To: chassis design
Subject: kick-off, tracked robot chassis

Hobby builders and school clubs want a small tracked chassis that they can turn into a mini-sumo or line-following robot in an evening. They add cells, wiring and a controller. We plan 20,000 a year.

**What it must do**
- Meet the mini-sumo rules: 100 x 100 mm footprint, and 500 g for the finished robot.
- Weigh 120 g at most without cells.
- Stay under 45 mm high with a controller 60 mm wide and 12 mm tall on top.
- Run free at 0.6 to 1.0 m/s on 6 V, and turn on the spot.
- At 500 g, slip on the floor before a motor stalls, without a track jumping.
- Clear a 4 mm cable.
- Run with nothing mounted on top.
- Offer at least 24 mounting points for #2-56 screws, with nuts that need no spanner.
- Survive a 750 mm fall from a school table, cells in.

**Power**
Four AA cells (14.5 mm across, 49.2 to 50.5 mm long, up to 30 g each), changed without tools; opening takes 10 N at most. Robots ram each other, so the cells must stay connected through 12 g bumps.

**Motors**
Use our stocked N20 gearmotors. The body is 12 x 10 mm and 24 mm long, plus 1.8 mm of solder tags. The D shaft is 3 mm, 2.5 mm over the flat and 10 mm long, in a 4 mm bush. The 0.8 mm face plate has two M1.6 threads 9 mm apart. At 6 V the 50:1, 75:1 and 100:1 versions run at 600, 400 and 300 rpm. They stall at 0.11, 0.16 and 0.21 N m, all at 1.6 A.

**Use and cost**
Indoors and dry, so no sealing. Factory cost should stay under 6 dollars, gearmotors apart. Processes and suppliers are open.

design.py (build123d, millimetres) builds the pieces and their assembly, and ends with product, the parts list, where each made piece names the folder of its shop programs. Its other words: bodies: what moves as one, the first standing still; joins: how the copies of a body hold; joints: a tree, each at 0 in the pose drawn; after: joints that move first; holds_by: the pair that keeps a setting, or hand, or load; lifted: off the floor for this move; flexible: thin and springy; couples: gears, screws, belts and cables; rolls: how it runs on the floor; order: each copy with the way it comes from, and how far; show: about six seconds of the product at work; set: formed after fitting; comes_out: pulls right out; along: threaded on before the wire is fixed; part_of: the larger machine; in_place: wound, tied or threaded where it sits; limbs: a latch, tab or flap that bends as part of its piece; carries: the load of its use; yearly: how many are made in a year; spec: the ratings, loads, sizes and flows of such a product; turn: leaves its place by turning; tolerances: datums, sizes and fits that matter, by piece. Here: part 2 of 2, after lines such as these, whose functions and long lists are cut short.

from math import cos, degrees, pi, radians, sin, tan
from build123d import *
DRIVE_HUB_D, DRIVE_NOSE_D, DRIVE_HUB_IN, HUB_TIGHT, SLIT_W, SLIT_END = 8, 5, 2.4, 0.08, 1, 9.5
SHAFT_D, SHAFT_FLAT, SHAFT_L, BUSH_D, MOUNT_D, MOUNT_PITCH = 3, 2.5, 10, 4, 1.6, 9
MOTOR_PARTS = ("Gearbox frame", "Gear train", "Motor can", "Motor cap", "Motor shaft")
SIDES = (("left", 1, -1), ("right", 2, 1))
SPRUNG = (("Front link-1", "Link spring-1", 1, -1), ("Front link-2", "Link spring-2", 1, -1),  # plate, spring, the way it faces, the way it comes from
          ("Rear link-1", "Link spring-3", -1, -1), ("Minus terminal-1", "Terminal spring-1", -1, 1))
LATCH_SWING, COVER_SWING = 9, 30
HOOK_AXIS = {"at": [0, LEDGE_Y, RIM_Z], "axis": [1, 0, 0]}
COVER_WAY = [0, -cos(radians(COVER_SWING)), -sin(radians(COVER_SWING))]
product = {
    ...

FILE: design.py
    "order": [
        {"put": ["Body-1"]},
        *[step for n, (plate, coil, faces, way) in enumerate(SPRUNG, 1) for step in (
            {"group": f"contact {n}", "steps": [{"put": [plate]}, {"put": [coil], "from": [0, faces, 0], "travel": 5}]},
            {"put": [f"@contact {n}"], "from": [0, 0, way], "travel": 20})],
        {"put": ["Plus terminal-1"], "from": [0, 0, 1], "travel": 20},
        {"put": ["Tag sleeve-1", "Tag sleeve-2"], "from": [0, 0, 1], "travel": 10},
        {"put": ["Nut-1", "Nut-2"], "from": [0, 0, 1], "travel": 12},
        *[step for side, n, way in SIDES for step in (
            {"group": f"{side} axle", "steps": [{"put": [f"Shoulder bolt-{n}"]},
                                                *[{"put": [f"{piece}-{n}"], "from": [-way, 0, 0], "travel": 20} for piece in ("Idler sprocket", "Washer")]]},
            {"put": [f"@{side} axle"], "from": [way, 0, 0], "travel": 20})],
        *[step for side, n, way in SIDES for step in (
            {"group": f"{side} motor", "steps": [{"put": [f"{part}-{n}" for part in MOTOR_PARTS]}]},
            {"put": [f"@{side} motor"], "from": [0, 0, 1], "travel": 15},
            {"put": [f"Motor plate-{n}"], "from": [way, 0, 0], "travel": 15},
            {"put": [f"Motor screw-{2 * n - 1}", f"Motor screw-{2 * n}"], "from": [way, 0, 0], "travel": 10},
            {"put": [f"Drive sprocket-{n}"], "from": [way, 0, 0], "travel": 20})],
        {"put": ["Battery cover-1"], "turn": {**HOOK_AXIS, "angle": COVER_SWING}, "from": COVER_WAY, "travel": 15},
        {"put": ["Track-1", "Track-2"], "in_place": "opened"},  # endless, and stretched over the sprockets
    ],
    "show": [{"move": {"left drive": 540, "right drive": 540}, "seconds": 3}, {"move": {"left drive": 0, "right drive": 0}, "seconds": 3}],

    "tolerances": {"Drive sprocket": {"features": [{"at": [(SHAFT_D - HUB_TIGHT) / 2, 0, 2], "size": [-0.035, 0.035]}]}},
    "carries": [{"on": ["Body-1"], "newtons": 4}],  # cells, controller and ballast, up to the 500 g of a mini-sumo robot
    "spec": {"size": [98, 86, 39], "grams": 105, "volts": 6, "drop_mm": 750, "g2_per_hz": 0.02,
             "loads": [{"joint": f"{side} drive", "newton_metres": 0.16} for side, _, _ in SIDES]},
}
